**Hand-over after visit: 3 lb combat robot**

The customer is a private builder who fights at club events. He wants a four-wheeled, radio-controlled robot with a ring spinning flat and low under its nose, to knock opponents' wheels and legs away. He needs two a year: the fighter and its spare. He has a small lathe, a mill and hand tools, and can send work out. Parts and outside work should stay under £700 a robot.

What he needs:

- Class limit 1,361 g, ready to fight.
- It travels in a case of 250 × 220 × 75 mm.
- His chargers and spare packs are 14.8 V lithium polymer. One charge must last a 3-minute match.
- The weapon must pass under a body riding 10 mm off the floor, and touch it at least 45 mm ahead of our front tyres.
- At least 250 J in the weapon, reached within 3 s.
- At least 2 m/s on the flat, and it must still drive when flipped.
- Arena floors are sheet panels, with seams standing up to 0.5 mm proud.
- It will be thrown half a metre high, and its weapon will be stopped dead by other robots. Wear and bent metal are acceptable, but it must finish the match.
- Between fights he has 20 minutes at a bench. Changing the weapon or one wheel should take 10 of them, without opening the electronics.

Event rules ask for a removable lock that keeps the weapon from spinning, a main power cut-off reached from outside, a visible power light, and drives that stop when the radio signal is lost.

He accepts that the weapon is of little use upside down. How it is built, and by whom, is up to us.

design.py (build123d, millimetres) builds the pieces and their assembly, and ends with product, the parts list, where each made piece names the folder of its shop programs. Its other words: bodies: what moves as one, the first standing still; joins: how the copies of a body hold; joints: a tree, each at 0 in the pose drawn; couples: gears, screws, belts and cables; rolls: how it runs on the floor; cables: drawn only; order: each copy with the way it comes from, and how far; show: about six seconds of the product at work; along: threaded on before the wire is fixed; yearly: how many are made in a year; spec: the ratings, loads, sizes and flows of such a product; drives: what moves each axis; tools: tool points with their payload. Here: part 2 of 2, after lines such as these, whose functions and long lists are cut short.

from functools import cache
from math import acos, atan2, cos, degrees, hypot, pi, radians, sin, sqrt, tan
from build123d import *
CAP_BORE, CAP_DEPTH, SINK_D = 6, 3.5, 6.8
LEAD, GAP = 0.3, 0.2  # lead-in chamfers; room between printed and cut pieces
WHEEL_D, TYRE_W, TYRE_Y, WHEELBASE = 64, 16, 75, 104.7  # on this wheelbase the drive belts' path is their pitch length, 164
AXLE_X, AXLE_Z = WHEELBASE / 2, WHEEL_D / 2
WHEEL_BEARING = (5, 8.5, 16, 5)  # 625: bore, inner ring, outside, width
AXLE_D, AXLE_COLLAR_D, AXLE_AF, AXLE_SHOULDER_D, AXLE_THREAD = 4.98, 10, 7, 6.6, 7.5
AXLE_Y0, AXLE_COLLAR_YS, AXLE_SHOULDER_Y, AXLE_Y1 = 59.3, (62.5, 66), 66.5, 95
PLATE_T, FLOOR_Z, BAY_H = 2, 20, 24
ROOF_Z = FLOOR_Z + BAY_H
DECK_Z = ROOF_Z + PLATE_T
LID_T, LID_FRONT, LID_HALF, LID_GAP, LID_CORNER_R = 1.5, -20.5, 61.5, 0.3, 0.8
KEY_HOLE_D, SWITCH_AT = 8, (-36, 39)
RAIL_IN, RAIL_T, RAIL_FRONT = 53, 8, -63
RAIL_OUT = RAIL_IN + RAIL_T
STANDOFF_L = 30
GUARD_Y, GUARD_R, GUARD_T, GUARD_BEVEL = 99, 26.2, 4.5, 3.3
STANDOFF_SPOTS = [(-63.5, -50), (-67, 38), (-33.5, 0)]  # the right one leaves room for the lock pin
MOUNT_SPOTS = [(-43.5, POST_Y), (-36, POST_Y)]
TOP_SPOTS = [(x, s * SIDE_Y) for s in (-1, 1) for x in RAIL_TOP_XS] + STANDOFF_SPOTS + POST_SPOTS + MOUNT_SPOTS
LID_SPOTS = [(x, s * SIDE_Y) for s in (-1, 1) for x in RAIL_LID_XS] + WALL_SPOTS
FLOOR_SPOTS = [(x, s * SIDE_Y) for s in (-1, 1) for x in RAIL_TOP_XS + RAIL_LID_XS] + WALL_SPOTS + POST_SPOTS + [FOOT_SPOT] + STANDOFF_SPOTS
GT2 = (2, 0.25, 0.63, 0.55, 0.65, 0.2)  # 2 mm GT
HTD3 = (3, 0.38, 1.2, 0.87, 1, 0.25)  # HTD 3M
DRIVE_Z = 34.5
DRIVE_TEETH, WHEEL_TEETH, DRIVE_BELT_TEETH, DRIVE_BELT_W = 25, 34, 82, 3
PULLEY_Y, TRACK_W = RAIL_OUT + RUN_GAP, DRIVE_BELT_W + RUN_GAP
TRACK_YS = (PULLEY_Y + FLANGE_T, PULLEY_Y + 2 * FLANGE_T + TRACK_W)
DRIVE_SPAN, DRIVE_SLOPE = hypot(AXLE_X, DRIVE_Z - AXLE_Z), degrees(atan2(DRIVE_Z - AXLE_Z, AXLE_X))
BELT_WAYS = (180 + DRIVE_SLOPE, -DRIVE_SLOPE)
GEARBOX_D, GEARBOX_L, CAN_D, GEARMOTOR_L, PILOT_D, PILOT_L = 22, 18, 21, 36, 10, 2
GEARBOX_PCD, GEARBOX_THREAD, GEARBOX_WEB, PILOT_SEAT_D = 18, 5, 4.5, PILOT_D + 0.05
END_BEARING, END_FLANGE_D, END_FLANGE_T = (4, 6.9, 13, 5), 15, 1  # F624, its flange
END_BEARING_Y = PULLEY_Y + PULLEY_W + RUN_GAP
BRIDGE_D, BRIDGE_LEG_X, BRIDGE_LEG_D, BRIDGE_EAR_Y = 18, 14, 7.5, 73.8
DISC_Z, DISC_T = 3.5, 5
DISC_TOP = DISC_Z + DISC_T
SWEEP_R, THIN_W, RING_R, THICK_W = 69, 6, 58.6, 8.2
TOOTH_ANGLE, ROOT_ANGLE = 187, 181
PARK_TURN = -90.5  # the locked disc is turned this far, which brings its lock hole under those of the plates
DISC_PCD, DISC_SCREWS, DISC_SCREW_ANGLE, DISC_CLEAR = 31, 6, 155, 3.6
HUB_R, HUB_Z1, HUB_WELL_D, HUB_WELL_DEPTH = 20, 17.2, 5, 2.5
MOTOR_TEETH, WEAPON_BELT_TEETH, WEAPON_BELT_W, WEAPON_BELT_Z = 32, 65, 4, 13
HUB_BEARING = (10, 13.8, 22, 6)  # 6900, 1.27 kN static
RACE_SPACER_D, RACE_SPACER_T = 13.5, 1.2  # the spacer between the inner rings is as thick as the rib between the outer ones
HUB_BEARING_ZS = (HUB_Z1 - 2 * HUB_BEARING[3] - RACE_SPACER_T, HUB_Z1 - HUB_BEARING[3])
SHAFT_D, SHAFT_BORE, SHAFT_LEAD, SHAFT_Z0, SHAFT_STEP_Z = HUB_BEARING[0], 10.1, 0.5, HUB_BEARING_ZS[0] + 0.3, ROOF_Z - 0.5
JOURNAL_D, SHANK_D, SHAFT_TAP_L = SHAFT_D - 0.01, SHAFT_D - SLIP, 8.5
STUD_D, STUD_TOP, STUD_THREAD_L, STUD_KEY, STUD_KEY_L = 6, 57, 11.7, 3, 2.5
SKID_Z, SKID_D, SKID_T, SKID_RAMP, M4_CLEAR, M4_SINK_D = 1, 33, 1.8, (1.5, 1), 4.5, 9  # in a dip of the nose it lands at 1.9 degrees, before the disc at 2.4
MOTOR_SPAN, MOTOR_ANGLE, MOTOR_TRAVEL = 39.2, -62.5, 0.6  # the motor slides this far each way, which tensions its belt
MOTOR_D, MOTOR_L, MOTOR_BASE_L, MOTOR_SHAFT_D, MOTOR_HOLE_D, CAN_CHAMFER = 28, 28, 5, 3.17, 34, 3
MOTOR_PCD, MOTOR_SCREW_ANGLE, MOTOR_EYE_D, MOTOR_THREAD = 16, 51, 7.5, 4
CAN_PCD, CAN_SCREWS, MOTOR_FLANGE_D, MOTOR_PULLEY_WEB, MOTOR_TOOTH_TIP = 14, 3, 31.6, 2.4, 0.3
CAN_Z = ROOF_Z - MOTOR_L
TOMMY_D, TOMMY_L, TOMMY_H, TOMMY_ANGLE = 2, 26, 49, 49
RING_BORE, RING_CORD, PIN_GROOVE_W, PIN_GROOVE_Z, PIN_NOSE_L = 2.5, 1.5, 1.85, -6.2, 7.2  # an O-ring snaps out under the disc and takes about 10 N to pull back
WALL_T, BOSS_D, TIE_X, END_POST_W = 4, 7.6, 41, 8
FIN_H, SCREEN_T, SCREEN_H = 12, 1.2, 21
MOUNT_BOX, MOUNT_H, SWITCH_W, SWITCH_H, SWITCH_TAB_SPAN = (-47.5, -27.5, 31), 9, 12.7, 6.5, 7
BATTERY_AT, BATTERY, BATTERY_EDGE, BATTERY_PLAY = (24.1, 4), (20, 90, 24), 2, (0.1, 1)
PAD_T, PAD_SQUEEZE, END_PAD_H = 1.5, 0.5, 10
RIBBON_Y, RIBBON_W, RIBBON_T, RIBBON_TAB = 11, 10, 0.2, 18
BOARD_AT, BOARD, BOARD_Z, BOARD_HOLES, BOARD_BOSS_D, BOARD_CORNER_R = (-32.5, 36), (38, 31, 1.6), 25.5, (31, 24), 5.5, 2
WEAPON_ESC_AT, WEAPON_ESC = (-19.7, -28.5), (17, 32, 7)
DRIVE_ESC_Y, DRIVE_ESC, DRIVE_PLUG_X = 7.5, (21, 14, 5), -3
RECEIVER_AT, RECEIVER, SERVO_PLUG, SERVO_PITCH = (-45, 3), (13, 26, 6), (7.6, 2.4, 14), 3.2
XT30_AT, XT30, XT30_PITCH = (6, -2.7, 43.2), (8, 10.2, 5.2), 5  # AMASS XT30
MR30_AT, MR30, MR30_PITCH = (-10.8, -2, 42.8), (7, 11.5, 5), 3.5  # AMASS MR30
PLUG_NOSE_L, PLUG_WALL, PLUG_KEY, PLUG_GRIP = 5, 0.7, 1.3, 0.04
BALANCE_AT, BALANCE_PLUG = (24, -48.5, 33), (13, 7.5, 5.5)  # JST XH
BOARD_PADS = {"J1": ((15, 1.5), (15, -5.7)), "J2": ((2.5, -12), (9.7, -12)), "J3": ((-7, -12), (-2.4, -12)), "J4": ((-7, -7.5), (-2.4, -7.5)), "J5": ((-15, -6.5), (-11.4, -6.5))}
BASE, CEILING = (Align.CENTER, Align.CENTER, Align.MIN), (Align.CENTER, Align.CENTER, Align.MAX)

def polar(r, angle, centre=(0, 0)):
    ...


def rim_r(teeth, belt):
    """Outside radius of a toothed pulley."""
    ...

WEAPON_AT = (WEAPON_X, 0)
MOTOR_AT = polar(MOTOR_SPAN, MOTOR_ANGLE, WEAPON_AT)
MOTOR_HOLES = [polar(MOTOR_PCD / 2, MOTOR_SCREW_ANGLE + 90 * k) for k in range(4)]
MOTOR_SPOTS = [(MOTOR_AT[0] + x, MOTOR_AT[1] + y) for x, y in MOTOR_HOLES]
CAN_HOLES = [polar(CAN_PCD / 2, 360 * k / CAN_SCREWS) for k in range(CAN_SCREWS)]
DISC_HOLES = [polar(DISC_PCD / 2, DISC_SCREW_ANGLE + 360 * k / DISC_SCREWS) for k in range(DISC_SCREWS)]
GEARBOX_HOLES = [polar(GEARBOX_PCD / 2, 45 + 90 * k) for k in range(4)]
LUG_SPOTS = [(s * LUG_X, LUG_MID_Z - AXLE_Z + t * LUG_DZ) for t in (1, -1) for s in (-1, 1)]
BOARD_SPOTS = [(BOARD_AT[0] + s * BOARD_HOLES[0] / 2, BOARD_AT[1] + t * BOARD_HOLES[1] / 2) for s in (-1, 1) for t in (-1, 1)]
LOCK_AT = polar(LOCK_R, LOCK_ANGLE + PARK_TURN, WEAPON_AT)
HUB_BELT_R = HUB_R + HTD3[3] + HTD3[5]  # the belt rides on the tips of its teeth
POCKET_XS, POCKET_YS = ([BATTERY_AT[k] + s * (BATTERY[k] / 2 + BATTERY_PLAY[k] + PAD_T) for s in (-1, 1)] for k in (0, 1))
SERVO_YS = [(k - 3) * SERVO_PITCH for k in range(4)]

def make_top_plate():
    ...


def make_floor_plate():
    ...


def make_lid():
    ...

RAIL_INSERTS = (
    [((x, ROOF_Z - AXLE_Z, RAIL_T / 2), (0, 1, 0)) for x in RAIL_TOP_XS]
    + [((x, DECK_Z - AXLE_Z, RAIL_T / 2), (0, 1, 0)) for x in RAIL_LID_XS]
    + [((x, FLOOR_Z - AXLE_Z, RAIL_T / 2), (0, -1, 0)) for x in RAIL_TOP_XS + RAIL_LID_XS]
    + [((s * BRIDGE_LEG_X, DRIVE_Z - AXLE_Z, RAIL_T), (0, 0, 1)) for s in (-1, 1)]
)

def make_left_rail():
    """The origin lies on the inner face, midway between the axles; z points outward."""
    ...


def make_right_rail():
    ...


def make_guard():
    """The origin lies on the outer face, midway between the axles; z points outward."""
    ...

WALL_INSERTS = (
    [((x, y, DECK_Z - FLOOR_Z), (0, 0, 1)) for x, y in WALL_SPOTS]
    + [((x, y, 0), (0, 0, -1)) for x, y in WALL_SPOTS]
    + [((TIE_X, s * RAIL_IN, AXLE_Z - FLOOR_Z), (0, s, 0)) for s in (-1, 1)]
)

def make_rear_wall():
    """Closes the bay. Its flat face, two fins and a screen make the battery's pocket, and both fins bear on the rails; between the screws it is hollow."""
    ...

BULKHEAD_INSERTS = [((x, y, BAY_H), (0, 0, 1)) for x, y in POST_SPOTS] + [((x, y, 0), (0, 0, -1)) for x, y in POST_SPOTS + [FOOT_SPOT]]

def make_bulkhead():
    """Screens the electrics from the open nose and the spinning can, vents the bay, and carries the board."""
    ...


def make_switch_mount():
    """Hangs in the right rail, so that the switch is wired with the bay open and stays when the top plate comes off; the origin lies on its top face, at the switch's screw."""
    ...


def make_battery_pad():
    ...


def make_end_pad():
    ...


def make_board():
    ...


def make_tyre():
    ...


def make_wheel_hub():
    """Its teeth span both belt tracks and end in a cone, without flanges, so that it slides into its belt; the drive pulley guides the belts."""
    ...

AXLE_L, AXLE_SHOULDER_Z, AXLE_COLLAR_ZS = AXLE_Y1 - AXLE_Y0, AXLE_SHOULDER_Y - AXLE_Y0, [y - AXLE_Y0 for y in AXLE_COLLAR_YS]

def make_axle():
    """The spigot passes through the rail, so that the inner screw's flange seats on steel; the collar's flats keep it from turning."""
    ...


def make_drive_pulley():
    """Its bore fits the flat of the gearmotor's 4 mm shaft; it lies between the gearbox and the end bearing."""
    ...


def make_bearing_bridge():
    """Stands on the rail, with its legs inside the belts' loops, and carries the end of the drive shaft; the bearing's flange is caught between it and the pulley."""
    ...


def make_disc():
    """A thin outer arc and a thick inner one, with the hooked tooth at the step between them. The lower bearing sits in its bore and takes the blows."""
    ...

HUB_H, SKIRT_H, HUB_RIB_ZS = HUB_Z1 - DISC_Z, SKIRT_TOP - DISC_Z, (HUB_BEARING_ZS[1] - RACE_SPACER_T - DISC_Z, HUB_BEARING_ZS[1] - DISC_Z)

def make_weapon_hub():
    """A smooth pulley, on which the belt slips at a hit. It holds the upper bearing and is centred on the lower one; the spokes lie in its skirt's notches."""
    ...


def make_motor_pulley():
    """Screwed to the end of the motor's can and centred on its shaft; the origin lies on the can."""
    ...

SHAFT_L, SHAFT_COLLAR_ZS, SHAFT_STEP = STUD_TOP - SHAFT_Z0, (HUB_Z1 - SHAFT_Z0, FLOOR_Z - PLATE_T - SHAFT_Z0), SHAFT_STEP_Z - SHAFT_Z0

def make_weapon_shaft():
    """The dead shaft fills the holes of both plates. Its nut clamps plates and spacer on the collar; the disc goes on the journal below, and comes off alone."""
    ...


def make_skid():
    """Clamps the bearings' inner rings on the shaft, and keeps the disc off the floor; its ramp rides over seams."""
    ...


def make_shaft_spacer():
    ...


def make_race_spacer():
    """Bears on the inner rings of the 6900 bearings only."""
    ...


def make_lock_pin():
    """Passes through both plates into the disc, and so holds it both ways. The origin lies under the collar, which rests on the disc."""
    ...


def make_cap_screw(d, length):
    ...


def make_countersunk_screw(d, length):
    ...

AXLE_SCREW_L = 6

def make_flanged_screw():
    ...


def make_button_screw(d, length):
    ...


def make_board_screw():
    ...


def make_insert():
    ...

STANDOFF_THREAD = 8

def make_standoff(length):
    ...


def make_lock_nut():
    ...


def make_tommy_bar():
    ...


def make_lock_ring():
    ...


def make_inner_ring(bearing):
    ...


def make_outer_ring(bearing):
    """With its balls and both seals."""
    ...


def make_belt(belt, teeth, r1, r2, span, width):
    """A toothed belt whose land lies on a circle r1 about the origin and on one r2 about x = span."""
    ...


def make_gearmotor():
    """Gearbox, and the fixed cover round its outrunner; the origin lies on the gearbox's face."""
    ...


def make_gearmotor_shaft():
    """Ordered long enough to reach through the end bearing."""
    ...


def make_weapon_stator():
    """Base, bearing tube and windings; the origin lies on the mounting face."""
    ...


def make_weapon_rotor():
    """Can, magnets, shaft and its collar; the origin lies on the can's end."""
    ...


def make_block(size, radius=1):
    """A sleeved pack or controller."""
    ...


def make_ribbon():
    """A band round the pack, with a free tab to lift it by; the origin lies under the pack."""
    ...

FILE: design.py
def make_plug(size):
    with BuildPart() as plug:
        Box(*size, align=BASE)
        chamfer(plug.edges().group_by(Axis.Z)[0], LEAD)
    return plug.part


def make_receiver():
    with BuildPart() as receiver:
        add(make_block(RECEIVER))
        with Locations([(0, y, 2) for y in SERVO_YS]):
            Box(*[size - PLUG_GRIP for size in SERVO_PLUG], align=BASE, mode=Mode.SUBTRACT)
    return receiver.part


def plug_outline(size, shrink):
    """Two cut corners key the plug."""
    with BuildSketch() as outline:
        Rectangle(size[2] - 2 * shrink, size[1] - 2 * shrink)
        chamfer(outline.vertices().group_by(Axis.Y)[0], PLUG_KEY - shrink / 2)
    return outline.sketch


def make_keyed_socket(size):
    """The origin lies in its mouth."""
    with BuildPart() as socket:
        extrude(plug_outline(size, 0), size[0], dir=(0, 0, -1))
        extrude(plug_outline(size, PLUG_WALL + PLUG_GRIP / 2), PLUG_NOSE_L, dir=(0, 0, -1), mode=Mode.SUBTRACT)
    return socket.part


def make_keyed_plug(size):
    with BuildPart() as plug:
        extrude(plug_outline(size, 0), size[0], dir=(0, 0, 1))
        extrude(plug_outline(size, PLUG_WALL), PLUG_NOSE_L, dir=(0, 0, -1))
    return plug.part


DRIVE_SOCKET_H = DRIVE_ESC[2] + 2


def make_drive_controller():
    """With an upright MR30 socket for its motor."""
    mouth = Pos(DRIVE_PLUG_X, 0, DRIVE_SOCKET_H)
    with BuildPart() as controller:
        add(make_block(DRIVE_ESC))
        extrude(mouth * plug_outline(MR30, 0), PLUG_NOSE_L, dir=(0, 0, -1))
        extrude(mouth * plug_outline(MR30, PLUG_WALL + PLUG_GRIP / 2), PLUG_NOSE_L, dir=(0, 0, -1), mode=Mode.SUBTRACT)
    return controller.part


SWITCH_TAB_X, SWITCH_TAB_Z, SWITCH_SCREW_L, SWITCH_TURNS = 10.5, -3.5, 4.4, 2


def make_switch():
    with BuildPart() as switch:
        Box(SWITCH_W, SWITCH_W, SWITCH_H, align=CEILING)
        with Locations([(0, s * SWITCH_TAB_SPAN / 2, SWITCH_TAB_Z) for s in (-1, 1)]):
            Box(SWITCH_TAB_X, 3, 0.8, align=(Align.MIN, Align.CENTER, Align.CENTER))
        Hole(1.5, SWITCH_H - 0.6)
    return switch.part


def make_switch_screw():
    with BuildPart() as part:
        Cylinder(1.5, SWITCH_SCREW_L, align=CEILING)
        with BuildSketch():
            RegularPolygon(0.75, 6, major_radius=False)
        extrude(amount=-2, mode=Mode.SUBTRACT)
    return part.part


# Places. In a pod, x runs along the robot, y is the height and z the distance from the centre plane.
PODS = [Rot(90, 0, 0), Rot(0, 0, 180) * Rot(90, 0, 0)]
FLIP = Rot(180, 0, 0)
RAILS = [pod * Pos(0, AXLE_Z, RAIL_IN) for pod in PODS]
DRIVES = [pod * Pos(0, DRIVE_Z) for pod in PODS]
AXLES = [pod * Pos(s * AXLE_X, AXLE_Z) for pod in PODS for s in (-1, 1)]
WHEELS = [axle * Rot(0, 0, BELT_WAYS[k % 2]) for k, axle in enumerate(AXLES)]
LUGS = [pod * Pos(x, y + AXLE_Z) for pod in PODS for x, y in LUG_SPOTS]
WHEEL_BEARINGS = [axle * Pos(0, 0, y) for axle in AXLES for y in (AXLE_SHOULDER_Y, TYRE_Y + TYRE_W - WHEEL_BEARING[3])]
WEAPON, CAN = Pos(*WEAPON_AT), Pos(*MOTOR_AT, CAN_Z) * Rot(0, 0, MOTOR_ANGLE)
PARKED = WEAPON * Pos(0, 0, DISC_Z) * Rot(0, 0, PARK_TURN)
LOCK = Pos(*LOCK_AT, DISC_TOP) * Rot(0, 0, TOMMY_ANGLE)
BAY = Pos(0, 0, FLOOR_Z)
PACK = BAY * Pos(*BATTERY_AT, PAD_T - PAD_SQUEEZE)
PADS = [Pos(*BATTERY_AT, z) for z in (FLOOR_Z, DECK_Z - PAD_T)] + [
    BAY * Pos(x, BATTERY_AT[1], SCREEN_H / 2) * Rot(0, s * 90, 0) for x, s in zip(POCKET_XS, (1, -1))]
END_PADS = [BAY * Pos(BATTERY_AT[0], y, FIN_H / 2 + 0.5) * Rot(s * 90, 0, 0) for y, s in zip(POCKET_YS, (-1, 1))]
XT30_PAIR, MR30_PAIR = (Pos(*at) * Rot(90, 0, 0) * Rot(0, 0, 90) for at in (XT30_AT, MR30_AT))
DRIVE_ESCS = [BAY * Pos(0, s * DRIVE_ESC_Y) for s in (-1, 1)]


def mouths(holes, side=1):
    return [Plane((side * x, y, z), z_dir=way).location for (x, y, z), way in holes]


if __name__ == "__main__":
    insert, button, sunk, long_sunk = make_insert(), make_button_screw(3, 6), make_countersunk_screw(3, 10), make_countersunk_screw(3, 12)
    cap, long_cap, gearbox_screw, flanged = make_cap_screw(3, 10), make_cap_screw(3, 16), make_cap_screw(2, 8), make_flanged_screw()
    motor_screw, can_screw, board_screw = make_button_screw(3, 5), make_button_screw(2.5, 6), make_board_screw()
    guard, tyre, wheel_hub, axle, drive_pulley, bridge = make_guard(), make_tyre(), make_wheel_hub(), make_axle(), make_drive_pulley(), make_bearing_bridge()
    pod_standoff, deck_standoff, pad, end_pad = make_standoff(STANDOFF_L), make_standoff(BAY_H), make_battery_pad(), make_end_pad()
    gearmotor, gearmotor_shaft, drive_controller = make_gearmotor(), make_gearmotor_shaft(), make_drive_controller()
    servo_plug, motor_plug = make_plug(SERVO_PLUG), make_keyed_plug(MR30)
    drive_belt = make_belt(GT2, DRIVE_BELT_TEETH, rim_r(DRIVE_TEETH, GT2), rim_r(WHEEL_TEETH, GT2), DRIVE_SPAN, DRIVE_BELT_W)
    weapon_belt = make_belt(HTD3, WEAPON_BELT_TEETH, HUB_BELT_R, rim_r(MOTOR_TEETH, HTD3), MOTOR_SPAN, WEAPON_BELT_W)
    inner, outer = [{b: make(b) for b in (WHEEL_BEARING, END_BEARING, HUB_BEARING)} for make in (make_inner_ring, make_outer_ring)]
    assembly = Compound(children=[
        Pos(0, 0, FLOOR_Z - PLATE_T) * make_floor_plate(),  # Floor plate-1
        Pos(0, 0, ROOF_Z) * make_top_plate(),  # Top plate-1
        Pos(0, 0, DECK_Z) * make_lid(),  # Lid-1
        RAILS[0] * make_left_rail(),  # Left rail-1
        RAILS[1] * make_right_rail(),  # Right rail-1
        BAY * make_rear_wall(),  # Rear wall-1
        BAY * make_bulkhead(),  # Bulkhead-1
        *[pod * Pos(0, AXLE_Z, GUARD_Y) * guard for pod in PODS],  # Guard
        *[lug * Pos(0, 0, RAIL_OUT) * pod_standoff for lug in LUGS],  # Pod standoff
        *[BAY * Pos(*at) * deck_standoff for at in STANDOFF_SPOTS],  # Deck standoff
        *[rail * at * insert for rail, side in zip(RAILS, (1, -1)) for at in mouths(RAIL_INSERTS, side)],  # Rail insert
        *[BAY * at * insert for at in mouths(WALL_INSERTS)],  # Wall insert
        *[BAY * at * insert for at in mouths(BULKHEAD_INSERTS)],  # Bulkhead insert
        *[Pos(*at, ROOF_Z) * insert for at in MOUNT_SPOTS],  # Mount insert
        *[Pos(*at, DECK_Z) * button for at in TOP_SPOTS],  # Top screw
        *[Pos(*at, DECK_Z + LID_T) * button for at in LID_SPOTS],  # Lid screw
        *[Pos(*at, FLOOR_Z - PLATE_T) * FLIP * button for at in FLOOR_SPOTS],  # Floor screw
        *[pod * Pos(side * TIE_X, AXLE_Z, RAIL_OUT) * long_sunk for pod, side in zip(PODS, (1, -1))],  # Tie screw
        *[lug * Pos(0, 0, RAIL_IN + CAP_DEPTH) * FLIP * cap for lug in LUGS],  # Lug screw
        *[lug * Pos(0, 0, GUARD_Y - CAP_DEPTH) * cap for lug in LUGS],  # Guard screw
        *[at * Pos(0, 0, AXLE_Y0) * axle for at in AXLES],  # Axle
        *[pod * Pos(-side * AXLE_X, AXLE_Z, AXLE_Y0) * FLIP * flanged for pod, side in zip(PODS, (1, -1))],  # Front axle screw
        *[pod * Pos(side * AXLE_X, AXLE_Z, AXLE_Y0) * FLIP * flanged for pod, side in zip(PODS, (1, -1))],  # Rear axle screw
        *[at * Pos(0, 0, GUARD_Y) * sunk for at in AXLES],  # Outer axle screw
        *[at * Pos(0, 0, PULLEY_Y) * wheel_hub for at in WHEELS],  # Wheel hub
        *[at * Pos(0, 0, TYRE_Y) * tyre for at in WHEELS],  # Tyre
        *[at * inner[WHEEL_BEARING] for at in WHEEL_BEARINGS],  # Wheel bearing inner ring
        *[at * outer[WHEEL_BEARING] for at in WHEEL_BEARINGS],  # Wheel bearing outer ring
        *[at * Pos(0, 0, RAIL_IN) * gearmotor for at in DRIVES],  # Gearmotor
        *[at * Pos(0, 0, RAIL_IN) * gearmotor_shaft for at in DRIVES],  # Gearmotor shaft
        *[at * Pos(*hole, RAIL_IN + GEARBOX_WEB) * gearbox_screw for at in DRIVES for hole in GEARBOX_HOLES],  # Gearbox screw
        *[at * Pos(0, 0, PULLEY_Y) * drive_pulley for at in DRIVES],  # Drive pulley
        *[at * Pos(0, 0, y + (TRACK_W - DRIVE_BELT_W) / 2) * Rot(0, 0, way) * drive_belt for at in DRIVES for y, way in zip(TRACK_YS, BELT_WAYS)],  # Drive belt
        *[at * Pos(0, 0, RAIL_OUT) * bridge for at in DRIVES],  # Bearing bridge
        *[at * Pos(0, 0, END_BEARING_Y) * inner[END_BEARING] for at in DRIVES],  # End bearing inner ring
        *[at * Pos(0, 0, END_BEARING_Y) * outer[END_BEARING] for at in DRIVES],  # End bearing outer ring
        *[at * Pos(s * BRIDGE_LEG_X, 0, BRIDGE_EAR_Y) * long_cap for at in DRIVES for s in (-1, 1)],  # Bridge screw
        PARKED * make_disc(),  # Disc-1
        PARKED * make_weapon_hub(),  # Weapon hub-1
        *[PARKED * Pos(*at, 0) * FLIP * sunk for at in DISC_HOLES],  # Disc screw
        *[WEAPON * Pos(0, 0, z) * inner[HUB_BEARING] for z in HUB_BEARING_ZS],  # Hub bearing inner ring
        *[WEAPON * Pos(0, 0, z) * outer[HUB_BEARING] for z in HUB_BEARING_ZS],  # Hub bearing outer ring
        WEAPON * Pos(0, 0, HUB_BEARING_ZS[1] - RACE_SPACER_T) * make_race_spacer(),  # Race spacer-1
        WEAPON * BAY * make_shaft_spacer(),  # Shaft spacer-1
        WEAPON * Pos(0, 0, SHAFT_Z0) * make_weapon_shaft(),  # Weapon shaft-1
        WEAPON * Pos(0, 0, SKID_Z) * make_skid(),  # Skid-1
        WEAPON * Pos(0, 0, SKID_Z) * FLIP * make_countersunk_screw(4, 10),  # Skid screw-1
        WEAPON * Pos(0, 0, DECK_Z) * Rot(0, 0, 35) * make_lock_nut(),  # Weapon nut-1
        Pos(*MOTOR_AT, ROOF_Z) * make_weapon_stator(),  # Weapon stator-1
        CAN * make_weapon_rotor(),  # Weapon rotor-1
        *[Pos(*at, DECK_Z) * motor_screw for at in MOTOR_SPOTS],  # Motor screw
        CAN * make_motor_pulley(),  # Motor pulley-1
        *[CAN * Pos(*at, -MOTOR_PULLEY_WEB) * FLIP * can_screw for at in CAN_HOLES],  # Pulley screw
        WEAPON * Pos(0, 0, WEAPON_BELT_Z) * Rot(0, 0, MOTOR_ANGLE) * weapon_belt,  # Weapon belt-1
        LOCK * make_lock_pin(),  # Lock pin-1
        LOCK * Pos(-TOMMY_L / 2, 0, TOMMY_H) * Rot(0, 90, 0) * make_tommy_bar(),  # Lock bar-1
        LOCK * Pos(0, 0, PIN_GROOVE_Z + RING_CORD / 2) * make_lock_ring(),  # Lock ring-1
        Pos(*SWITCH_AT, ROOF_Z) * make_switch_mount(),  # Switch mount-1
        Pos(*SWITCH_AT, ROOF_Z) * make_switch(),  # Main switch-1
        Pos(*SWITCH_AT, ROOF_Z - 0.5) * make_switch_screw(),  # Switch screw-1
        *[at * pad for at in PADS],  # Battery pad
        *[at * end_pad for at in END_PADS],  # End pad
        PACK * make_block(BATTERY, BATTERY_EDGE),  # Battery-1
        PACK * Pos(0, RIBBON_Y - BATTERY_AT[1]) * make_ribbon(),  # Pull ribbon-1
        XT30_PAIR * make_keyed_socket(XT30),  # Battery socket-1
        XT30_PAIR * make_keyed_plug(XT30),  # Battery plug-1
        Pos(*BALANCE_AT) * make_plug(BALANCE_PLUG),  # Balance plug-1
        Pos(*BOARD_AT, BOARD_Z) * make_board(),  # Distribution board-1
        *[Pos(*at, BOARD_Z + BOARD[2]) * board_screw for at in BOARD_SPOTS],  # Board screw
        BAY * Pos(*WEAPON_ESC_AT) * make_block(WEAPON_ESC),  # Weapon controller-1
        MR30_PAIR * make_keyed_socket(MR30),  # Motor socket-1
        MR30_PAIR * motor_plug,  # Motor plug-1
        *[at * drive_controller for at in DRIVE_ESCS],  # Drive controller
        *[at * Pos(DRIVE_PLUG_X, 0, DRIVE_SOCKET_H) * motor_plug for at in DRIVE_ESCS],  # Drive plug
        BAY * Pos(*RECEIVER_AT) * make_receiver(),  # Receiver-1
        *[BAY * Pos(*RECEIVER_AT) * Pos(0, y, 2) * servo_plug for y in SERVO_YS],  # Servo plug
    ])


def span(name, first, last=None):
    """The names of copies first to last, or of as many as first."""
    return [f"{name}-{k}" for k in (range(first, last + 1) if last else range(1, first + 1))]


def made(name, material, finish, **more):
    return {name: {"folder": name.lower().replace(" ", "_"), "material": material, "finish": finish, **more}}


def bought(names, what, finish, **more):
    return {name: {"bought": what, "finish": finish, **more} for name in names.split(", ")}


def thread(d, pitch, z0, z1, at=(0, 0), male=False):
    return {"male": male, "d": d, "pitch": pitch, "from": [*at, z0], "to": [*at, z1]}


def standoff(length):
    return {"material": "aluminium 6061-T6", "threads": [thread(3, 0.5, 0, STANDOFF_THREAD), thread(3, 0.5, length, length - STANDOFF_THREAD)]}


BLUE, BLACK, DARK_STEEL = "#1b4f7e paint", "#1c1c1c plastic", "blackened steel"
GEARMOTOR = "brushless planetary gear motor 22 mm, 19:1, 1400 rpm/V, 14.8 V 5 A"
OUTRUNNER = "brushless outrunner motor 28 x 28 with a 2312 stator and a 16 x 16 M3 base, 1100 rpm/V, 14.8 V, 25 A for 3 minutes"
SWITCH = "screw-type main power switch 40 A"
SEALED_625, SEALED_6900 = "ball bearing 625 2RS, 5 x 16 x 5", "ball bearing 6900 2RS, 10 x 22 x 6"
SEALED_F624, RACE_STEEL = "flanged ball bearing F624 2RS, 4 x 13 x 5", "bearing steel 100Cr6"

pieces = {
    **made("Floor plate", "alloy steel 42CrMo4", "#85878a zinc steel"),
    **made("Top plate", "alloy steel 42CrMo4", BLUE),
    **made("Lid", "PC", "#e6e9e4 plastic"),
    **made("Left rail", "PA12", BLUE),
    **made("Right rail", "PA12", BLUE),
    **made("Rear wall", "PA12", BLUE),
    **made("Bulkhead", "PA12", BLACK),
    **made("Guard", "PA12", BLUE),
    **made("Switch mount", "PA12", "white plastic"),
    **made("Axle", "alloy steel 42CrMo4", DARK_STEEL, threads=[thread(3, 0.5, 0, AXLE_THREAD), thread(3, 0.5, AXLE_L, AXLE_L - AXLE_THREAD)]),
    **made("Wheel hub", "PA12", BLACK),
    **made("Tyre", "foam", "black rubber"),
    **made("Drive pulley", "PA12", BLACK),
    **made("Bearing bridge", "PA12", BLACK),
    **made("Disc", "wear steel 450 HB", "#b4b7ba paint"),
    **made("Weapon hub", "aluminium 6061-T6", "#1e1e1e anodised", threads=[thread(3, 0.5, HUB_H - HUB_WELL_DEPTH, DISC_T, at) for at in DISC_HOLES]),
    **made("Weapon shaft", "alloy steel 42CrMo4", DARK_STEEL, threads=[thread(STUD_D, 1, SHAFT_L, SHAFT_L - STUD_THREAD_L, male=True), thread(4, 0.7, 0, SHAFT_TAP_L)]),
    **made("Skid", "alloy steel 42CrMo4", DARK_STEEL),
    **made("Motor pulley", "PA12", BLACK),
    **made("Shaft spacer", "aluminium 6061-T6", "aluminium"),
    **made("Race spacer", "alloy steel 42CrMo4", DARK_STEEL),
    **made("Lock pin", "alloy steel 42CrMo4", "nickel steel"),
    **made("Battery pad", "foam", "dark grey rubber"),
    **made("End pad", "foam", "dark grey rubber"),
    **made("Distribution board", "FR4", "green plastic"),
    **bought("Pod standoff", "hexagon standoff M3 x 30, female both ends", "aluminium", grams=1.8, **standoff(STANDOFF_L)),
    **bought("Deck standoff", "hexagon standoff M3 x 24, female both ends", "aluminium", grams=1.4, **standoff(BAY_H)),
    **bought("Rail insert, Wall insert, Bulkhead insert, Mount insert", "INSERT M3x4", "brass"),
    **bought("Top screw, Lid screw, Floor screw", "ISO7380 M3x6", DARK_STEEL),
    **bought("Motor screw", "ISO7380 M3x5", DARK_STEEL),
    **bought("Lug screw, Guard screw", "ISO4762 M3x10", DARK_STEEL),
    **bought("Bridge screw", "ISO4762 M3x16", DARK_STEEL),
    **bought("Pulley screw", "ISO7380 M2.5x6", DARK_STEEL),
    **bought("Gearbox screw", "ISO4762 M2x8", DARK_STEEL),
    **bought("Front axle screw, Rear axle screw", "flanged button head screw M3 x 6, A2", "stainless steel", material="stainless steel 304", grams=0.6,
             threads=[thread(3, 0.5, 0, -AXLE_SCREW_L, male=True)]),
    **bought("Disc screw", "ISO10642 M3x10", DARK_STEEL),
    **bought("Skid screw", "ISO10642 M4x10", DARK_STEEL),
    **bought("Outer axle screw", "ISO10642 M3x10", "stainless steel"),
    **bought("Tie screw", "ISO10642 M3x12", "stainless steel"),
    **bought("Board screw", "TAPPING 2.2x6.5", "zinc steel"),
    **bought("Weapon nut", "ISO7040 M6", DARK_STEEL),
    **bought("Lock bar", "ISO2338 2x26", "stainless steel"),
    **bought("Lock ring", "ORING 2.5x1.5", "black rubber"),
    **bought("Wheel bearing inner ring", SEALED_625, "steel", material=RACE_STEEL, grams=1),
    **bought("Wheel bearing outer ring", SEALED_625, "steel", material=RACE_STEEL, grams=3.8),
    **bought("End bearing inner ring", SEALED_F624, "steel", material=RACE_STEEL, grams=0.7),
    **bought("End bearing outer ring", SEALED_F624, "steel", material=RACE_STEEL, grams=2.7),
    **bought("Hub bearing inner ring", SEALED_6900, "steel", material=RACE_STEEL, grams=2.8),
    **bought("Hub bearing outer ring", SEALED_6900, "steel", material=RACE_STEEL, grams=6.7),
    **bought("Drive belt", "timing belt 164-2GT, 3 wide", "black rubber", material="rubber", grams=0.7),
    **bought("Weapon belt", "timing belt HTD 195-3M, 4 wide, polyurethane", "#8a4a1c rubber", material="rubber", grams=1.9),
    **bought("Gearmotor", GEARMOTOR, "steel", material="steel", grams=50, threads=[thread(2, 0.4, 0, -GEARBOX_THREAD, at) for at in GEARBOX_HOLES]),
    **bought("Gearmotor shaft", GEARMOTOR, "steel", material="steel", grams=3),
    **bought("Weapon stator", OUTRUNNER, "#55585c paint", material="steel", grams=37, threads=[thread(3, 0.5, 0, -MOTOR_THREAD, at) for at in MOTOR_HOLES]),
    **bought("Weapon rotor", OUTRUNNER, "#77797c steel", material="steel", grams=26, threads=[thread(2.5, 0.45, 0, 4.5, at) for at in CAN_HOLES]),
    **bought("Main switch", SWITCH, "white plastic", material="PA6", grams=1.8, threads=[thread(3, 0.5, 0, 0.6 - SWITCH_H)]),
    **bought("Switch screw", SWITCH, DARK_STEEL, material="steel", grams=0.2, threads=[thread(3, 0.5, 0, -SWITCH_SCREW_L, male=True)]),
    **bought("Battery", "LiPo battery pack 4S 14.8 V 1000 mAh 50C", "#d9b520 plastic", material="PVC", grams=100),
    **bought("Pull ribbon", "self-adhesive polyester tape, 10 wide", "red plastic", material="PET", grams=0.3),
    **bought("Battery socket", "XT30 connector, male, 15 A, 30 A peak", "yellow plastic", material="PA6", grams=1),
    **bought("Battery plug", "XT30 connector, female, 15 A, 30 A peak", "yellow plastic", material="PA6", grams=1),
    **bought("Balance plug", "JST XH connector, five poles", "white plastic", material="PA6", grams=0.4),
    **bought("Weapon controller", "brushless speed controller 50 A, 2-6S, with current limit and low-voltage cut-off", "#b22222 plastic", material="PVC", grams=14),
    **bought("Motor socket", "MR30 connector, female, three poles, 15 A, 30 A peak", "yellow plastic", material="PA6", grams=1.5),
    **bought("Motor plug, Drive plug", "MR30 connector, male, three poles, 15 A, 30 A peak", "yellow plastic", material="PA6", grams=1.5),
    **bought("Drive controller", "brushless speed controller 15 A, 2-4S, reversing, with current limit, low-voltage cut-off and MR30 socket", "#2a62b8 plastic", material="PVC", grams=5),
    **bought("Receiver", "radio receiver 2.4 GHz, 4 channels, 5 V, with failsafe", BLACK, material="ABS", grams=4),
    **bought("Servo plug", "servo connector, three poles, keyed", BLACK, material="PA6", grams=0.4),
}

# Copies 1 and 2 of a wheel's pieces are on the left, 3 and 4 on the right.
CORNERS = ["left front wheel", "left rear wheel", "right rear wheel", "right front wheel"]
SIDES = [("left", -1), ("right", 1)]
UP, DOWN, AHEAD, LEFT, RIGHT = [0, 0, 1], [0, 0, -1], [-1, 0, 0], [0, -1, 0], [0, 1, 0]

bodies = {
    "frame": ["Floor plate-1"],
    **{name: [f"Wheel hub-{k}", f"Tyre-{k}", *span("Wheel bearing outer ring", 2 * k - 1, 2 * k)] for k, name in enumerate(CORNERS, 1)},
    **{f"{side} drive": [f"Gearmotor shaft-{k}", f"Drive pulley-{k}", f"End bearing inner ring-{k}"] for k, (side, _) in enumerate(SIDES, 1)},
    "disc": ["Disc-1", "Weapon hub-1", *span("Disc screw", DISC_SCREWS), *span("Hub bearing outer ring", 2)],
    "weapon rotor": ["Weapon rotor-1", "Motor pulley-1", *span("Pulley screw", CAN_SCREWS)],
    "lock pin": ["Lock pin-1", "Lock bar-1", "Lock ring-1"],
    "switch screw": ["Switch screw-1"],
}

PER_RAIL = len(RAIL_INSERTS)

# Screws in metal threads are set with medium threadlocker, those of the lid with a nylon patch, and the weapon nut takes 5 N m; none is listed as a join
joins = [
    # the inserts are knurled and melted in
    *[[name, "Left rail-1", "press"] for name in span("Rail insert", PER_RAIL)],
    *[[name, "Right rail-1", "press"] for name in span("Rail insert", PER_RAIL + 1, 2 * PER_RAIL)],
    *[[name, "Rear wall-1", "press"] for name in span("Wall insert", len(WALL_INSERTS))],
    *[[name, "Bulkhead-1", "press"] for name in span("Bulkhead insert", len(BULKHEAD_INSERTS))],
    *[[name, "Switch mount-1", "press"] for name in span("Mount insert", 2)],
    *[[f"Tyre-{k}", f"Wheel hub-{k}", "glue"] for k in range(1, 5)],
    *[[f"Wheel bearing outer ring-{k}", f"Wheel hub-{(k + 1) // 2}", "press"] for k in range(1, 9)],
    *[[f"End bearing outer ring-{k}", f"Bearing bridge-{k}", "press"] for k in (1, 2)],
    ["Hub bearing outer ring-1", "Disc-1", "press"],
    ["Hub bearing outer ring-2", "Weapon hub-1", "press"],
    ["Lock bar-1", "Lock pin-1", "press"],
    ["Battery pad-1", "Floor plate-1", "glue"],
    ["Battery pad-2", "Lid-1", "glue"],
    *[[name, "Rear wall-1", "glue"] for name in span("Battery pad", 3, 4) + span("End pad", 2)],
    ["Pull ribbon-1", "Battery-1", "glue"],
    *[[name, "Floor plate-1", "glue"] for name in ["Weapon controller-1", *span("Drive controller", 2), "Receiver-1"]],  # on foam tape
    # the plugs hold by their sprung contacts and come off by hand
    ["Battery plug-1", "Battery socket-1", "press"],
    ["Motor plug-1", "Motor socket-1", "press"],
    *[[f"Drive plug-{k}", f"Drive controller-{k}", "press"] for k in (1, 2)],
    *[[name, "Receiver-1", "press"] for name in span("Servo plug", 4)],
]


def hinge(name, at, axis, **more):
    return {"name": name, "type": "hinge", "on": "frame", "moves": name, "at": list(at), "axis": axis, **more}


PIN_PULL = 60
joints = [
    *[hinge(name, (place * Pos(0, 0, TYRE_Y + TYRE_W / 2)).position, LEFT) for name, place in zip(CORNERS, AXLES)],
    *[hinge(f"{side} drive", (0, s * RAIL_OUT, DRIVE_Z), LEFT) for side, s in SIDES],
    hinge("disc", (*WEAPON_AT, HUB_BEARING_ZS[1]), UP, after={"lock pin": PIN_PULL}),  # with the pin in, both plates hold it both ways
    hinge("weapon rotor", (*MOTOR_AT, CAN_Z), UP),
    {"name": "lock pin", "type": "slide", "on": "frame", "moves": "lock pin", "at": [*LOCK_AT, DISC_TOP], "axis": UP, "range": [0, PIN_PULL], "loose": True,
     "holds_by": ["Lock ring-1", "Disc-1"]},
    {"name": "main switch", "type": "screw", "on": "frame", "moves": "switch screw", "at": [*SWITCH_AT, ROOF_Z], "axis": DOWN, "pitch": 0.5, "range": [0, 360 * SWITCH_TURNS]},
]

couples = [
    {"follows": "left drive", "drive": "left rear wheel", "between": ["Drive pulley-1", "Wheel hub-2"], "belt": "Drive belt-2"},
    {"follows": "left front wheel", "drive": "left drive", "between": ["Wheel hub-1", "Drive pulley-1"], "belt": "Drive belt-1"},
    {"follows": "right drive", "drive": "right rear wheel", "between": ["Drive pulley-2", "Wheel hub-3"], "belt": "Drive belt-3"},
    {"follows": "right front wheel", "drive": "right drive", "between": ["Wheel hub-4", "Drive pulley-2"], "belt": "Drive belt-4"},
    {"follows": "weapon rotor", "drive": "disc", "between": ["Motor pulley-1", "Weapon hub-1"], "belt": "Weapon belt-1"},
]

# On 14.8 V a gearmotor gives 980 rpm: 720 rpm at the wheels, 2.4 m/s. The tyres slip at its rated 0.14 N m (1.7 A, 1.3 W in the winding); its controller allows 0.4 N m (4.5 A).
# The outrunner gives 0.0087 N m an ampere (16 A rated, 26 A at most) and 15,000 rpm: 10,650 rpm and 290 J at the disc, in 2 s.
# Tensioned to 25 N a side, the belt slips on the smooth hub at about 0.7 N m, so a hit puts no more than 50 N on the motor's shaft.
# "rated" holds for one match of 3 minutes from cold, not for steady running
WHEEL_RATIO, DISC_RATIO = WHEEL_TEETH / DRIVE_TEETH, (HUB_BELT_R + HTD3[1]) / (rim_r(MOTOR_TEETH, HTD3) + HTD3[1])
drives = [
    *[{"joint": f"{side} rear wheel", "by": [f"Gearmotor-{k}", f"Gearmotor shaft-{k}"], "rated": round(0.14 * WHEEL_RATIO, 2), "peak": round(0.4 * WHEEL_RATIO, 2),
       "speed": round(6 * 980 / WHEEL_RATIO)} for k, (side, _) in enumerate(SIDES, 1)],
    {"joint": "disc", "by": ["Weapon stator-1", "Weapon rotor-1"], "rated": round(0.14 * DISC_RATIO, 2), "peak": round(0.225 * DISC_RATIO, 2), "speed": round(6 * 15000 / DISC_RATIO)},
]


def put(names, way=None, travel=30):
    names = [names] if isinstance(names, str) else names
    return {"put": names, "from": way, "travel": travel} if way else {"put": names}


def group(name, *steps):
    return {"group": name, "steps": list(steps)}


def plug_in(name):
    return {"put": [name], "path": [[0, -PLUG_NOSE_L - 0.5, 0], [0, 0, 20]]}


def set_inserts(name, holes, place=Pos(), first=1):
    return [put(f"{name}-{k}", [round(v) for v in Plane(place * mouth).z_dir], 10) for k, mouth in enumerate(holes, first)]


def rail_steps(k):
    (side, s), four, two = SIDES[k - 1], (4 * k - 3, 4 * k), (2 * k - 1, 2 * k)
    outside, inside = [0, s, 0], [0, -s, 0]
    return [
        group(f"{side} rail", put(f"{side.title()} rail-1"), *set_inserts("Rail insert", mouths(RAIL_INSERTS, -s), RAILS[k - 1], (k - 1) * PER_RAIL + 1),
              put(span("Pod standoff", *four), outside), put(span("Lug screw", *four), inside),
              put(span("Axle", *two), outside), put([f"Front axle screw-{k}", f"Rear axle screw-{k}"], inside),
              put([f"Gearmotor-{k}", f"Gearmotor shaft-{k}"], inside, 40), put(span("Gearbox screw", *four), outside)),
        put(f"@{side} rail", UP, 70), put(span("Floor screw", *four), DOWN),
    ]


def pod_steps(k):
    (side, s), four, two = SIDES[k - 1], (4 * k - 3, 4 * k), (2 * k - 1, 2 * k)
    outside, inside, steps = [0, s, 0], [0, -s, 0], []
    for n in two:
        rings = [[f"Wheel bearing outer ring-{b}", f"Wheel bearing inner ring-{b}"] for b in (2 * n - 1, 2 * n)]
        steps += [group(CORNERS[n - 1], put(f"Wheel hub-{n}"), put(rings[0], inside, 15), put(rings[1], outside, 15), put(f"Tyre-{n}", outside)),
                  put(f"@{CORNERS[n - 1]}", outside, 45)]
    return [
        put(f"Tie screw-{k}", outside), put(f"Drive pulley-{k}", outside, 45),
        *[{"put": [belt], "in_place": "threaded"} for belt in span("Drive belt", *two)],  # each hangs slack round the drive pulley and its axle, until the wheel's cone takes it up
        *steps,
        group(f"{side} bridge", put(f"Bearing bridge-{k}"), put([f"End bearing outer ring-{k}", f"End bearing inner ring-{k}"], inside, 15)),
        put(f"@{side} bridge", outside, 45), put(span("Bridge screw", *two), outside, 45),
        put(f"Guard-{k}", outside), put(span("Guard screw", *four) + span("Outer axle screw", *two), outside),
    ]


order = [
    put("Floor plate-1"),
    group("rear wall", put("Rear wall-1"), *set_inserts("Wall insert", mouths(WALL_INSERTS)), put(span("Battery pad", 3, 4) + span("End pad", 2), UP)),
    put("@rear wall", UP, 50), put(span("Floor screw", 9, 11), DOWN),
    group("bulkhead", put("Bulkhead-1"), *set_inserts("Bulkhead insert", mouths(BULKHEAD_INSERTS)), put("Distribution board-1", UP), put(span("Board screw", 4), UP)),
    put("@bulkhead", UP, 50), put(span("Floor screw", 12, 14), DOWN),
    put(span("Deck standoff", 3), UP, 40), put(span("Floor screw", 15, 17), DOWN),
    put(["Weapon controller-1", *span("Drive controller", 2), "Receiver-1"], UP, 40), put(span("Servo plug", 4), UP),
    *rail_steps(1), *rail_steps(2), put(span("Drive plug", 2), UP),
    # all leads are soldered now, with the bay open; none is fast to the top plate but the weapon motor's, which end in their plug
    group("switch", put("Switch mount-1"), put(span("Mount insert", 2), UP, 10), put(["Main switch-1", "Switch screw-1"], UP, 15)),
    put("@switch", UP), put(["Battery socket-1", "Motor socket-1"], UP),
    *pod_steps(1), *pod_steps(2),
    # the shaft lines up spacer and top plate before the plate's screws go in
    put("Weapon shaft-1", DOWN, 45), put("Shaft spacer-1", UP, 45),
    group("top plate", put("Top plate-1"), put(["Weapon stator-1", "Weapon rotor-1"], DOWN, 15), put(span("Motor screw", 4), UP),
          put("Motor pulley-1", DOWN, 15), put(span("Pulley screw", CAN_SCREWS), DOWN)),
    put("@top plate", UP, 60), put("Weapon nut-1", UP, 20), put(span("Top screw", len(TOP_SPOTS)), UP), plug_in("Motor plug-1"),
    group("disc", put("Weapon hub-1"), put("Disc-1", DOWN, 15), put(["Hub bearing outer ring-1", "Hub bearing inner ring-1"], DOWN, 15), put(span("Disc screw", DISC_SCREWS), DOWN),
          put("Race spacer-1", UP, 15), put(["Hub bearing outer ring-2", "Hub bearing inner ring-2"], UP, 15)),
    # with the motor slid inward, the hub rises into the slack belt; then the motor is drawn back and its screws are tightened
    {"put": ["Weapon belt-1"], "in_place": "threaded"}, put("@disc", DOWN), put("Skid-1", DOWN, 10), put("Skid screw-1", DOWN, 15),
    group("lock pin", put("Lock pin-1"), put("Lock bar-1", [*polar(1, TOMMY_ANGLE), 0]), put("Lock ring-1", DOWN, 5)), put("@lock pin", UP, PIN_PULL),
    group("battery", put("Battery-1"), put("Pull ribbon-1", RIGHT, 50)),
    put("Battery pad-1", UP, 40), put("@battery", UP, 40), plug_in("Battery plug-1"), put("Balance plug-1", UP),
    group("lid", put("Lid-1"), put("Battery pad-2", DOWN, 10)), put("@lid", UP, 20), put(span("Lid screw", len(LID_SPOTS)), UP),
]

POWER_D, PHASE_D, DRIVE_D, SIGNAL_D, AERIAL_D = 2.4, 1.8, 1.3, 1.2, 1  # 16, 20 and 22 AWG, servo lead, coaxial aerial
BEND = 3.3  # a lead's bend radius, in diameters
POLES, PHASES = ["red rubber", "black rubber"], ["blue rubber", "yellow rubber", "black rubber"]
BOARD_TOP, PLUG_TOP, DRIVE_ESC_TOP = BOARD_Z + BOARD[2], FLOOR_Z + 2 + SERVO_PLUG[2], FLOOR_Z + DRIVE_ESC[2]


def lead(d, finish, *corners):
    """A lead in straight runs from corner to corner, with each corner rounded to its bend radius."""
    points = [Vector(corner) for corner in corners]
    ways = [(b - a).normalized() for a, b in zip(points, points[1:])]
    stations = [(points[0], ways[0])]
    for corner, before, after in zip(points[1:], ways, ways[1:]):
        reach = BEND * d * tan(radians(before.get_angle(after)) / 2)
        stations += [(corner - before * reach, before), (corner + after * reach, after)]
    stations.append((points[-1], ways[-1]))
    apart = [a for a, b in zip(stations[1:-1], stations[2:]) if min((a[0] - b[0]).length, (a[0] - points[0]).length) > 0.5]
    return {"d": d, "finish": finish, "through": [["frame", [round(v, 2) for v in at], [round(v, 3) for v in way]] for at, way in [stations[0], *apart, stations[-1]]]}


def arch(start, end, top, *via):
    """Up from start, across at the height top, and down to end."""
    return [start, *[(x, y, top) for x, y, *_ in (start, *via, end)], end]


def pad_at(name, pole):
    x, y = BOARD_PADS[name][pole]
    return BOARD_AT[0] + x, BOARD_AT[1] + y, BOARD_TOP


def servo_at(k, x=0):
    return RECEIVER_AT[0] + x, RECEIVER_AT[1] + SERVO_YS[k], PLUG_TOP


def battery_leads():
    """Pack to plug, folded back over the left gearmotor; socket to the switch and the board; switch to board; the pack's balance lead."""
    (x, y, z), r, apart, end = XT30_AT, BEND * POWER_D, POWER_D + GAP, BATTERY_AT[1] - BATTERY[1] / 2
    plus, minus, beside = x + XT30_PITCH / 2, x - XT30_PITCH / 2, POCKET_XS[0]
    feed, outlet = ((SWITCH_AT[0] + SWITCH_TAB_X, SWITCH_AT[1] + s * SWITCH_TAB_SPAN / 2, ROOF_Z + SWITCH_TAB_Z) for s in (1, -1))
    plug, socket, ground, slot = y - XT30[0], y + XT30[0], pad_at("J1", 1), -GEARBOX_D / 2 - 3
    balance_z = BALANCE_AT[2] + BALANCE_PLUG[2] / 2
    return [
        *[lead(POWER_D, POLES[k], (beside + 2 * r + k * apart, end, z), (beside + 2 * r + k * apart, end - r - k * apart, z), (beside - k * apart, end - r - k * apart, z),
               (beside - k * apart, plug - 9.8, DECK_Z - POWER_D / 2 - GAP), (pole, plug - 3.4, z), (pole, plug, z)) for k, pole in enumerate((plus, minus))],
        lead(POWER_D, POLES[0], (plus, socket, z), (plus, socket + r + apart, z), (slot, socket + r + apart, feed[2]), (slot, feed[1], feed[2]), feed),
        lead(POWER_D, POLES[1], (minus, socket, z), (minus, socket + r, z), (ground[0], socket + r, feed[2]), (*ground[:2], feed[2] - 2), ground),
        lead(POWER_D, POLES[0], outlet, (*pad_at("J1", 0)[:2], outlet[2]), pad_at("J1", 0)),
        lead(SIGNAL_D, "white rubber", (BALANCE_AT[0], end, balance_z), (BALANCE_AT[0], BALANCE_AT[1] + BALANCE_PLUG[1] / 2, balance_z)),
    ]


def weapon_leads():
    """Board to controller, its signal lead, a slack loop of three phases to the socket, and three from the plug through the bulkhead's notch."""
    (x, y), (plug_x, plug_y, plug_z), top, z = WEAPON_ESC_AT, MR30_AT, FLOOR_Z + WEAPON_ESC[2], ROOF_Z - MOTOR_BASE_L / 2 - 0.3
    end, plug, socket = y + WEAPON_ESC[1] / 2, plug_y - MR30[0], plug_y + MR30[0]
    loop, poles = socket + BEND * PHASE_D, list(zip(PHASES, (-MR30_PITCH, 0, MR30_PITCH)))
    return [
        *[lead(POWER_D, POLES[pole], *arch(pad_at("J2", pole), (x - 6.5 + 4 * pole, end - 3, top), 37)) for pole in (0, 1)],
        lead(SIGNAL_D, "white rubber", *arch(servo_at(0), (x - 6.5, end - 10, top), 41)),
        *[lead(PHASE_D, finish, (x + 1 + dx, end, top - 2), (x + 1 + dx, loop, top - 2), (plug_x + dx, loop, plug_z), (plug_x + dx, socket, plug_z)) for finish, dx in poles],
        *[lead(PHASE_D, finish, (MOTOR_AT[0] + sqrt(MOTOR_D**2 / 4 - dx**2), MOTOR_AT[1] - dx, z), (plug_x + dx - 8, MOTOR_AT[1] - dx, z),
               (plug_x + dx, plug - 3, plug_z), (plug_x + dx, plug, plug_z)) for finish, dx in poles],
    ]


def drive_leads(k):
    """Board to controller, its signal lead round the deck standoff, and three phases from the plug to the gearmotor."""
    s, r, inlet, plug = SIDES[k][1], BEND * DRIVE_D, 1.5 - DRIVE_ESC[0] / 2, FLOOR_Z + DRIVE_SOCKET_H + MR30[0]
    servo, signal_y, past = servo_at(1 + k), s * DRIVE_ESC_Y, STANDOFF_SPOTS[2][0] + 6
    drop = past + 3
    return [
        *[lead(DRIVE_D, POLES[pole], *arch(pad_at(f"J{3 + k}", pole), (inlet, s * 3 + 2 * pole - 1, DRIVE_ESC_TOP), 31.5 + 2 * k, (past + 2 * pole, s * 3 + 2 * pole - 1)))
          for pole in (0, 1)],
        lead(SIGNAL_D, "white rubber", servo, (*servo[:2], 40.5), (drop, signal_y, 40.5), (drop, signal_y, 29.5), (inlet, signal_y, 29.5), (inlet, signal_y, DRIVE_ESC_TOP)),
        *[lead(DRIVE_D, finish, (DRIVE_PLUG_X, y, plug), (DRIVE_PLUG_X, y, plug + r), (DRIVE_PLUG_X + aside, s * (RAIL_IN - GEARMOTOR_L), plug + r))
          for finish, y, aside in zip(PHASES, [s * (DRIVE_ESC_Y + n * MR30_PITCH) for n in (1, 0, -1)], (0, -4, 6))],
    ]


def receiver_leads():
    """5 V from the board, and the aerial, whose tip lies under the plastic lid."""
    x, y, z, tip = RECEIVER_AT[0] + 4.5, RECEIVER_AT[1] + 10, ROOF_Z - 0.7, -GEARBOX_D / 2
    return [
        *[lead(SIGNAL_D, POLES[pole], *arch(pad_at("J5", pole), servo_at(3, 2.5 * pole - 2.5), 40.5)) for pole in (0, 1)],
        lead(AERIAL_D, "grey rubber", (x, y, FLOOR_Z + RECEIVER[2]), (x, y, z), (tip, y + 9, z), (tip, RAIL_IN - 5, z)),
    ]


# Rails
#   14.8 V, 28 A peak and 10 A on average: battery, XT30 plug, main switch (in the plus lead), board J1, 30 A fuse; 16 AWG
#   5 V, 0.1 A: the board's regulator, J5, receiver; the board's lamp shows that the switch is on
# Loads
#   weapon motor: 50 A controller, set to one direction, 26 A in the phases and 18 A from the pack, fed from J2 by 16 AWG; three phases through an MR30 pair; receiver channel 3
#   left and right gearmotor: a 15 A controller each, set to 4.5 A, fed from J3 and J4 by 22 AWG; three phases through an MR30 plug; receiver channels 1 and 2
# A hard match takes 0.5 of the pack's 1 Ah: twenty spin-ups 0.2, 3 A to hold the disc's speed 0.15, and the wheels 0.15. All drives at rated torque throughout would take 0.97.
# The controllers cut off at 3 V a cell. The pack has no protection of its own and is charged outside the robot. Silicone relieves the soldered ends.
# Stops: the main switch cuts all drives, and the receiver's failsafe gives zero throttle. Until it is pulled, the lock pin holds the disc
# both ways against the motor. There are no brakes or encoders.
cables = [*battery_leads(), *weapon_leads(), *drive_leads(0), *drive_leads(1), *receiver_leads()]

product = {
    "name": "Undercutter combat robot",
    "yearly": 2,  # a private builder's robot and its spare
    "pieces": pieces,
    "bodies": bodies,
    "joins": joins,
    "joints": joints,
    "couples": couples,
    "drives": drives,
    "tools": [{"on": "Disc-1", "at": [*polar(SWEEP_R, TOOTH_ANGLE + PARK_TURN, WEAPON_AT), DISC_Z + DISC_T / 2], "payload_kg": 0}],
    "rolls": {"along": AHEAD, "wheels": [[name, f"Tyre-{k}"] for k, name in enumerate(CORNERS, 1)]},
    "cables": cables,
    "order": order,
    "show": [
        {"move": {"main switch": 360 * SWITCH_TURNS}, "seconds": 0.6},
        {"move": {"lock pin": PIN_PULL}, "seconds": 0.8},
        {"move": {"disc": 720}, "seconds": 1.2},
        {"move": {"disc": 2880, "roll": 300}, "seconds": 2, "steady": True},
        {"move": {"disc": 4320, "roll": 100}, "seconds": 1.4, "steady": True},
    ],
    "spec": {"grams": 1320, "size": [211, 198, 64], "volts": 14.8, "run_hours": 0.05},  # one match of 3 minutes; the mass is an estimate, under the class limit of 1361 g
}
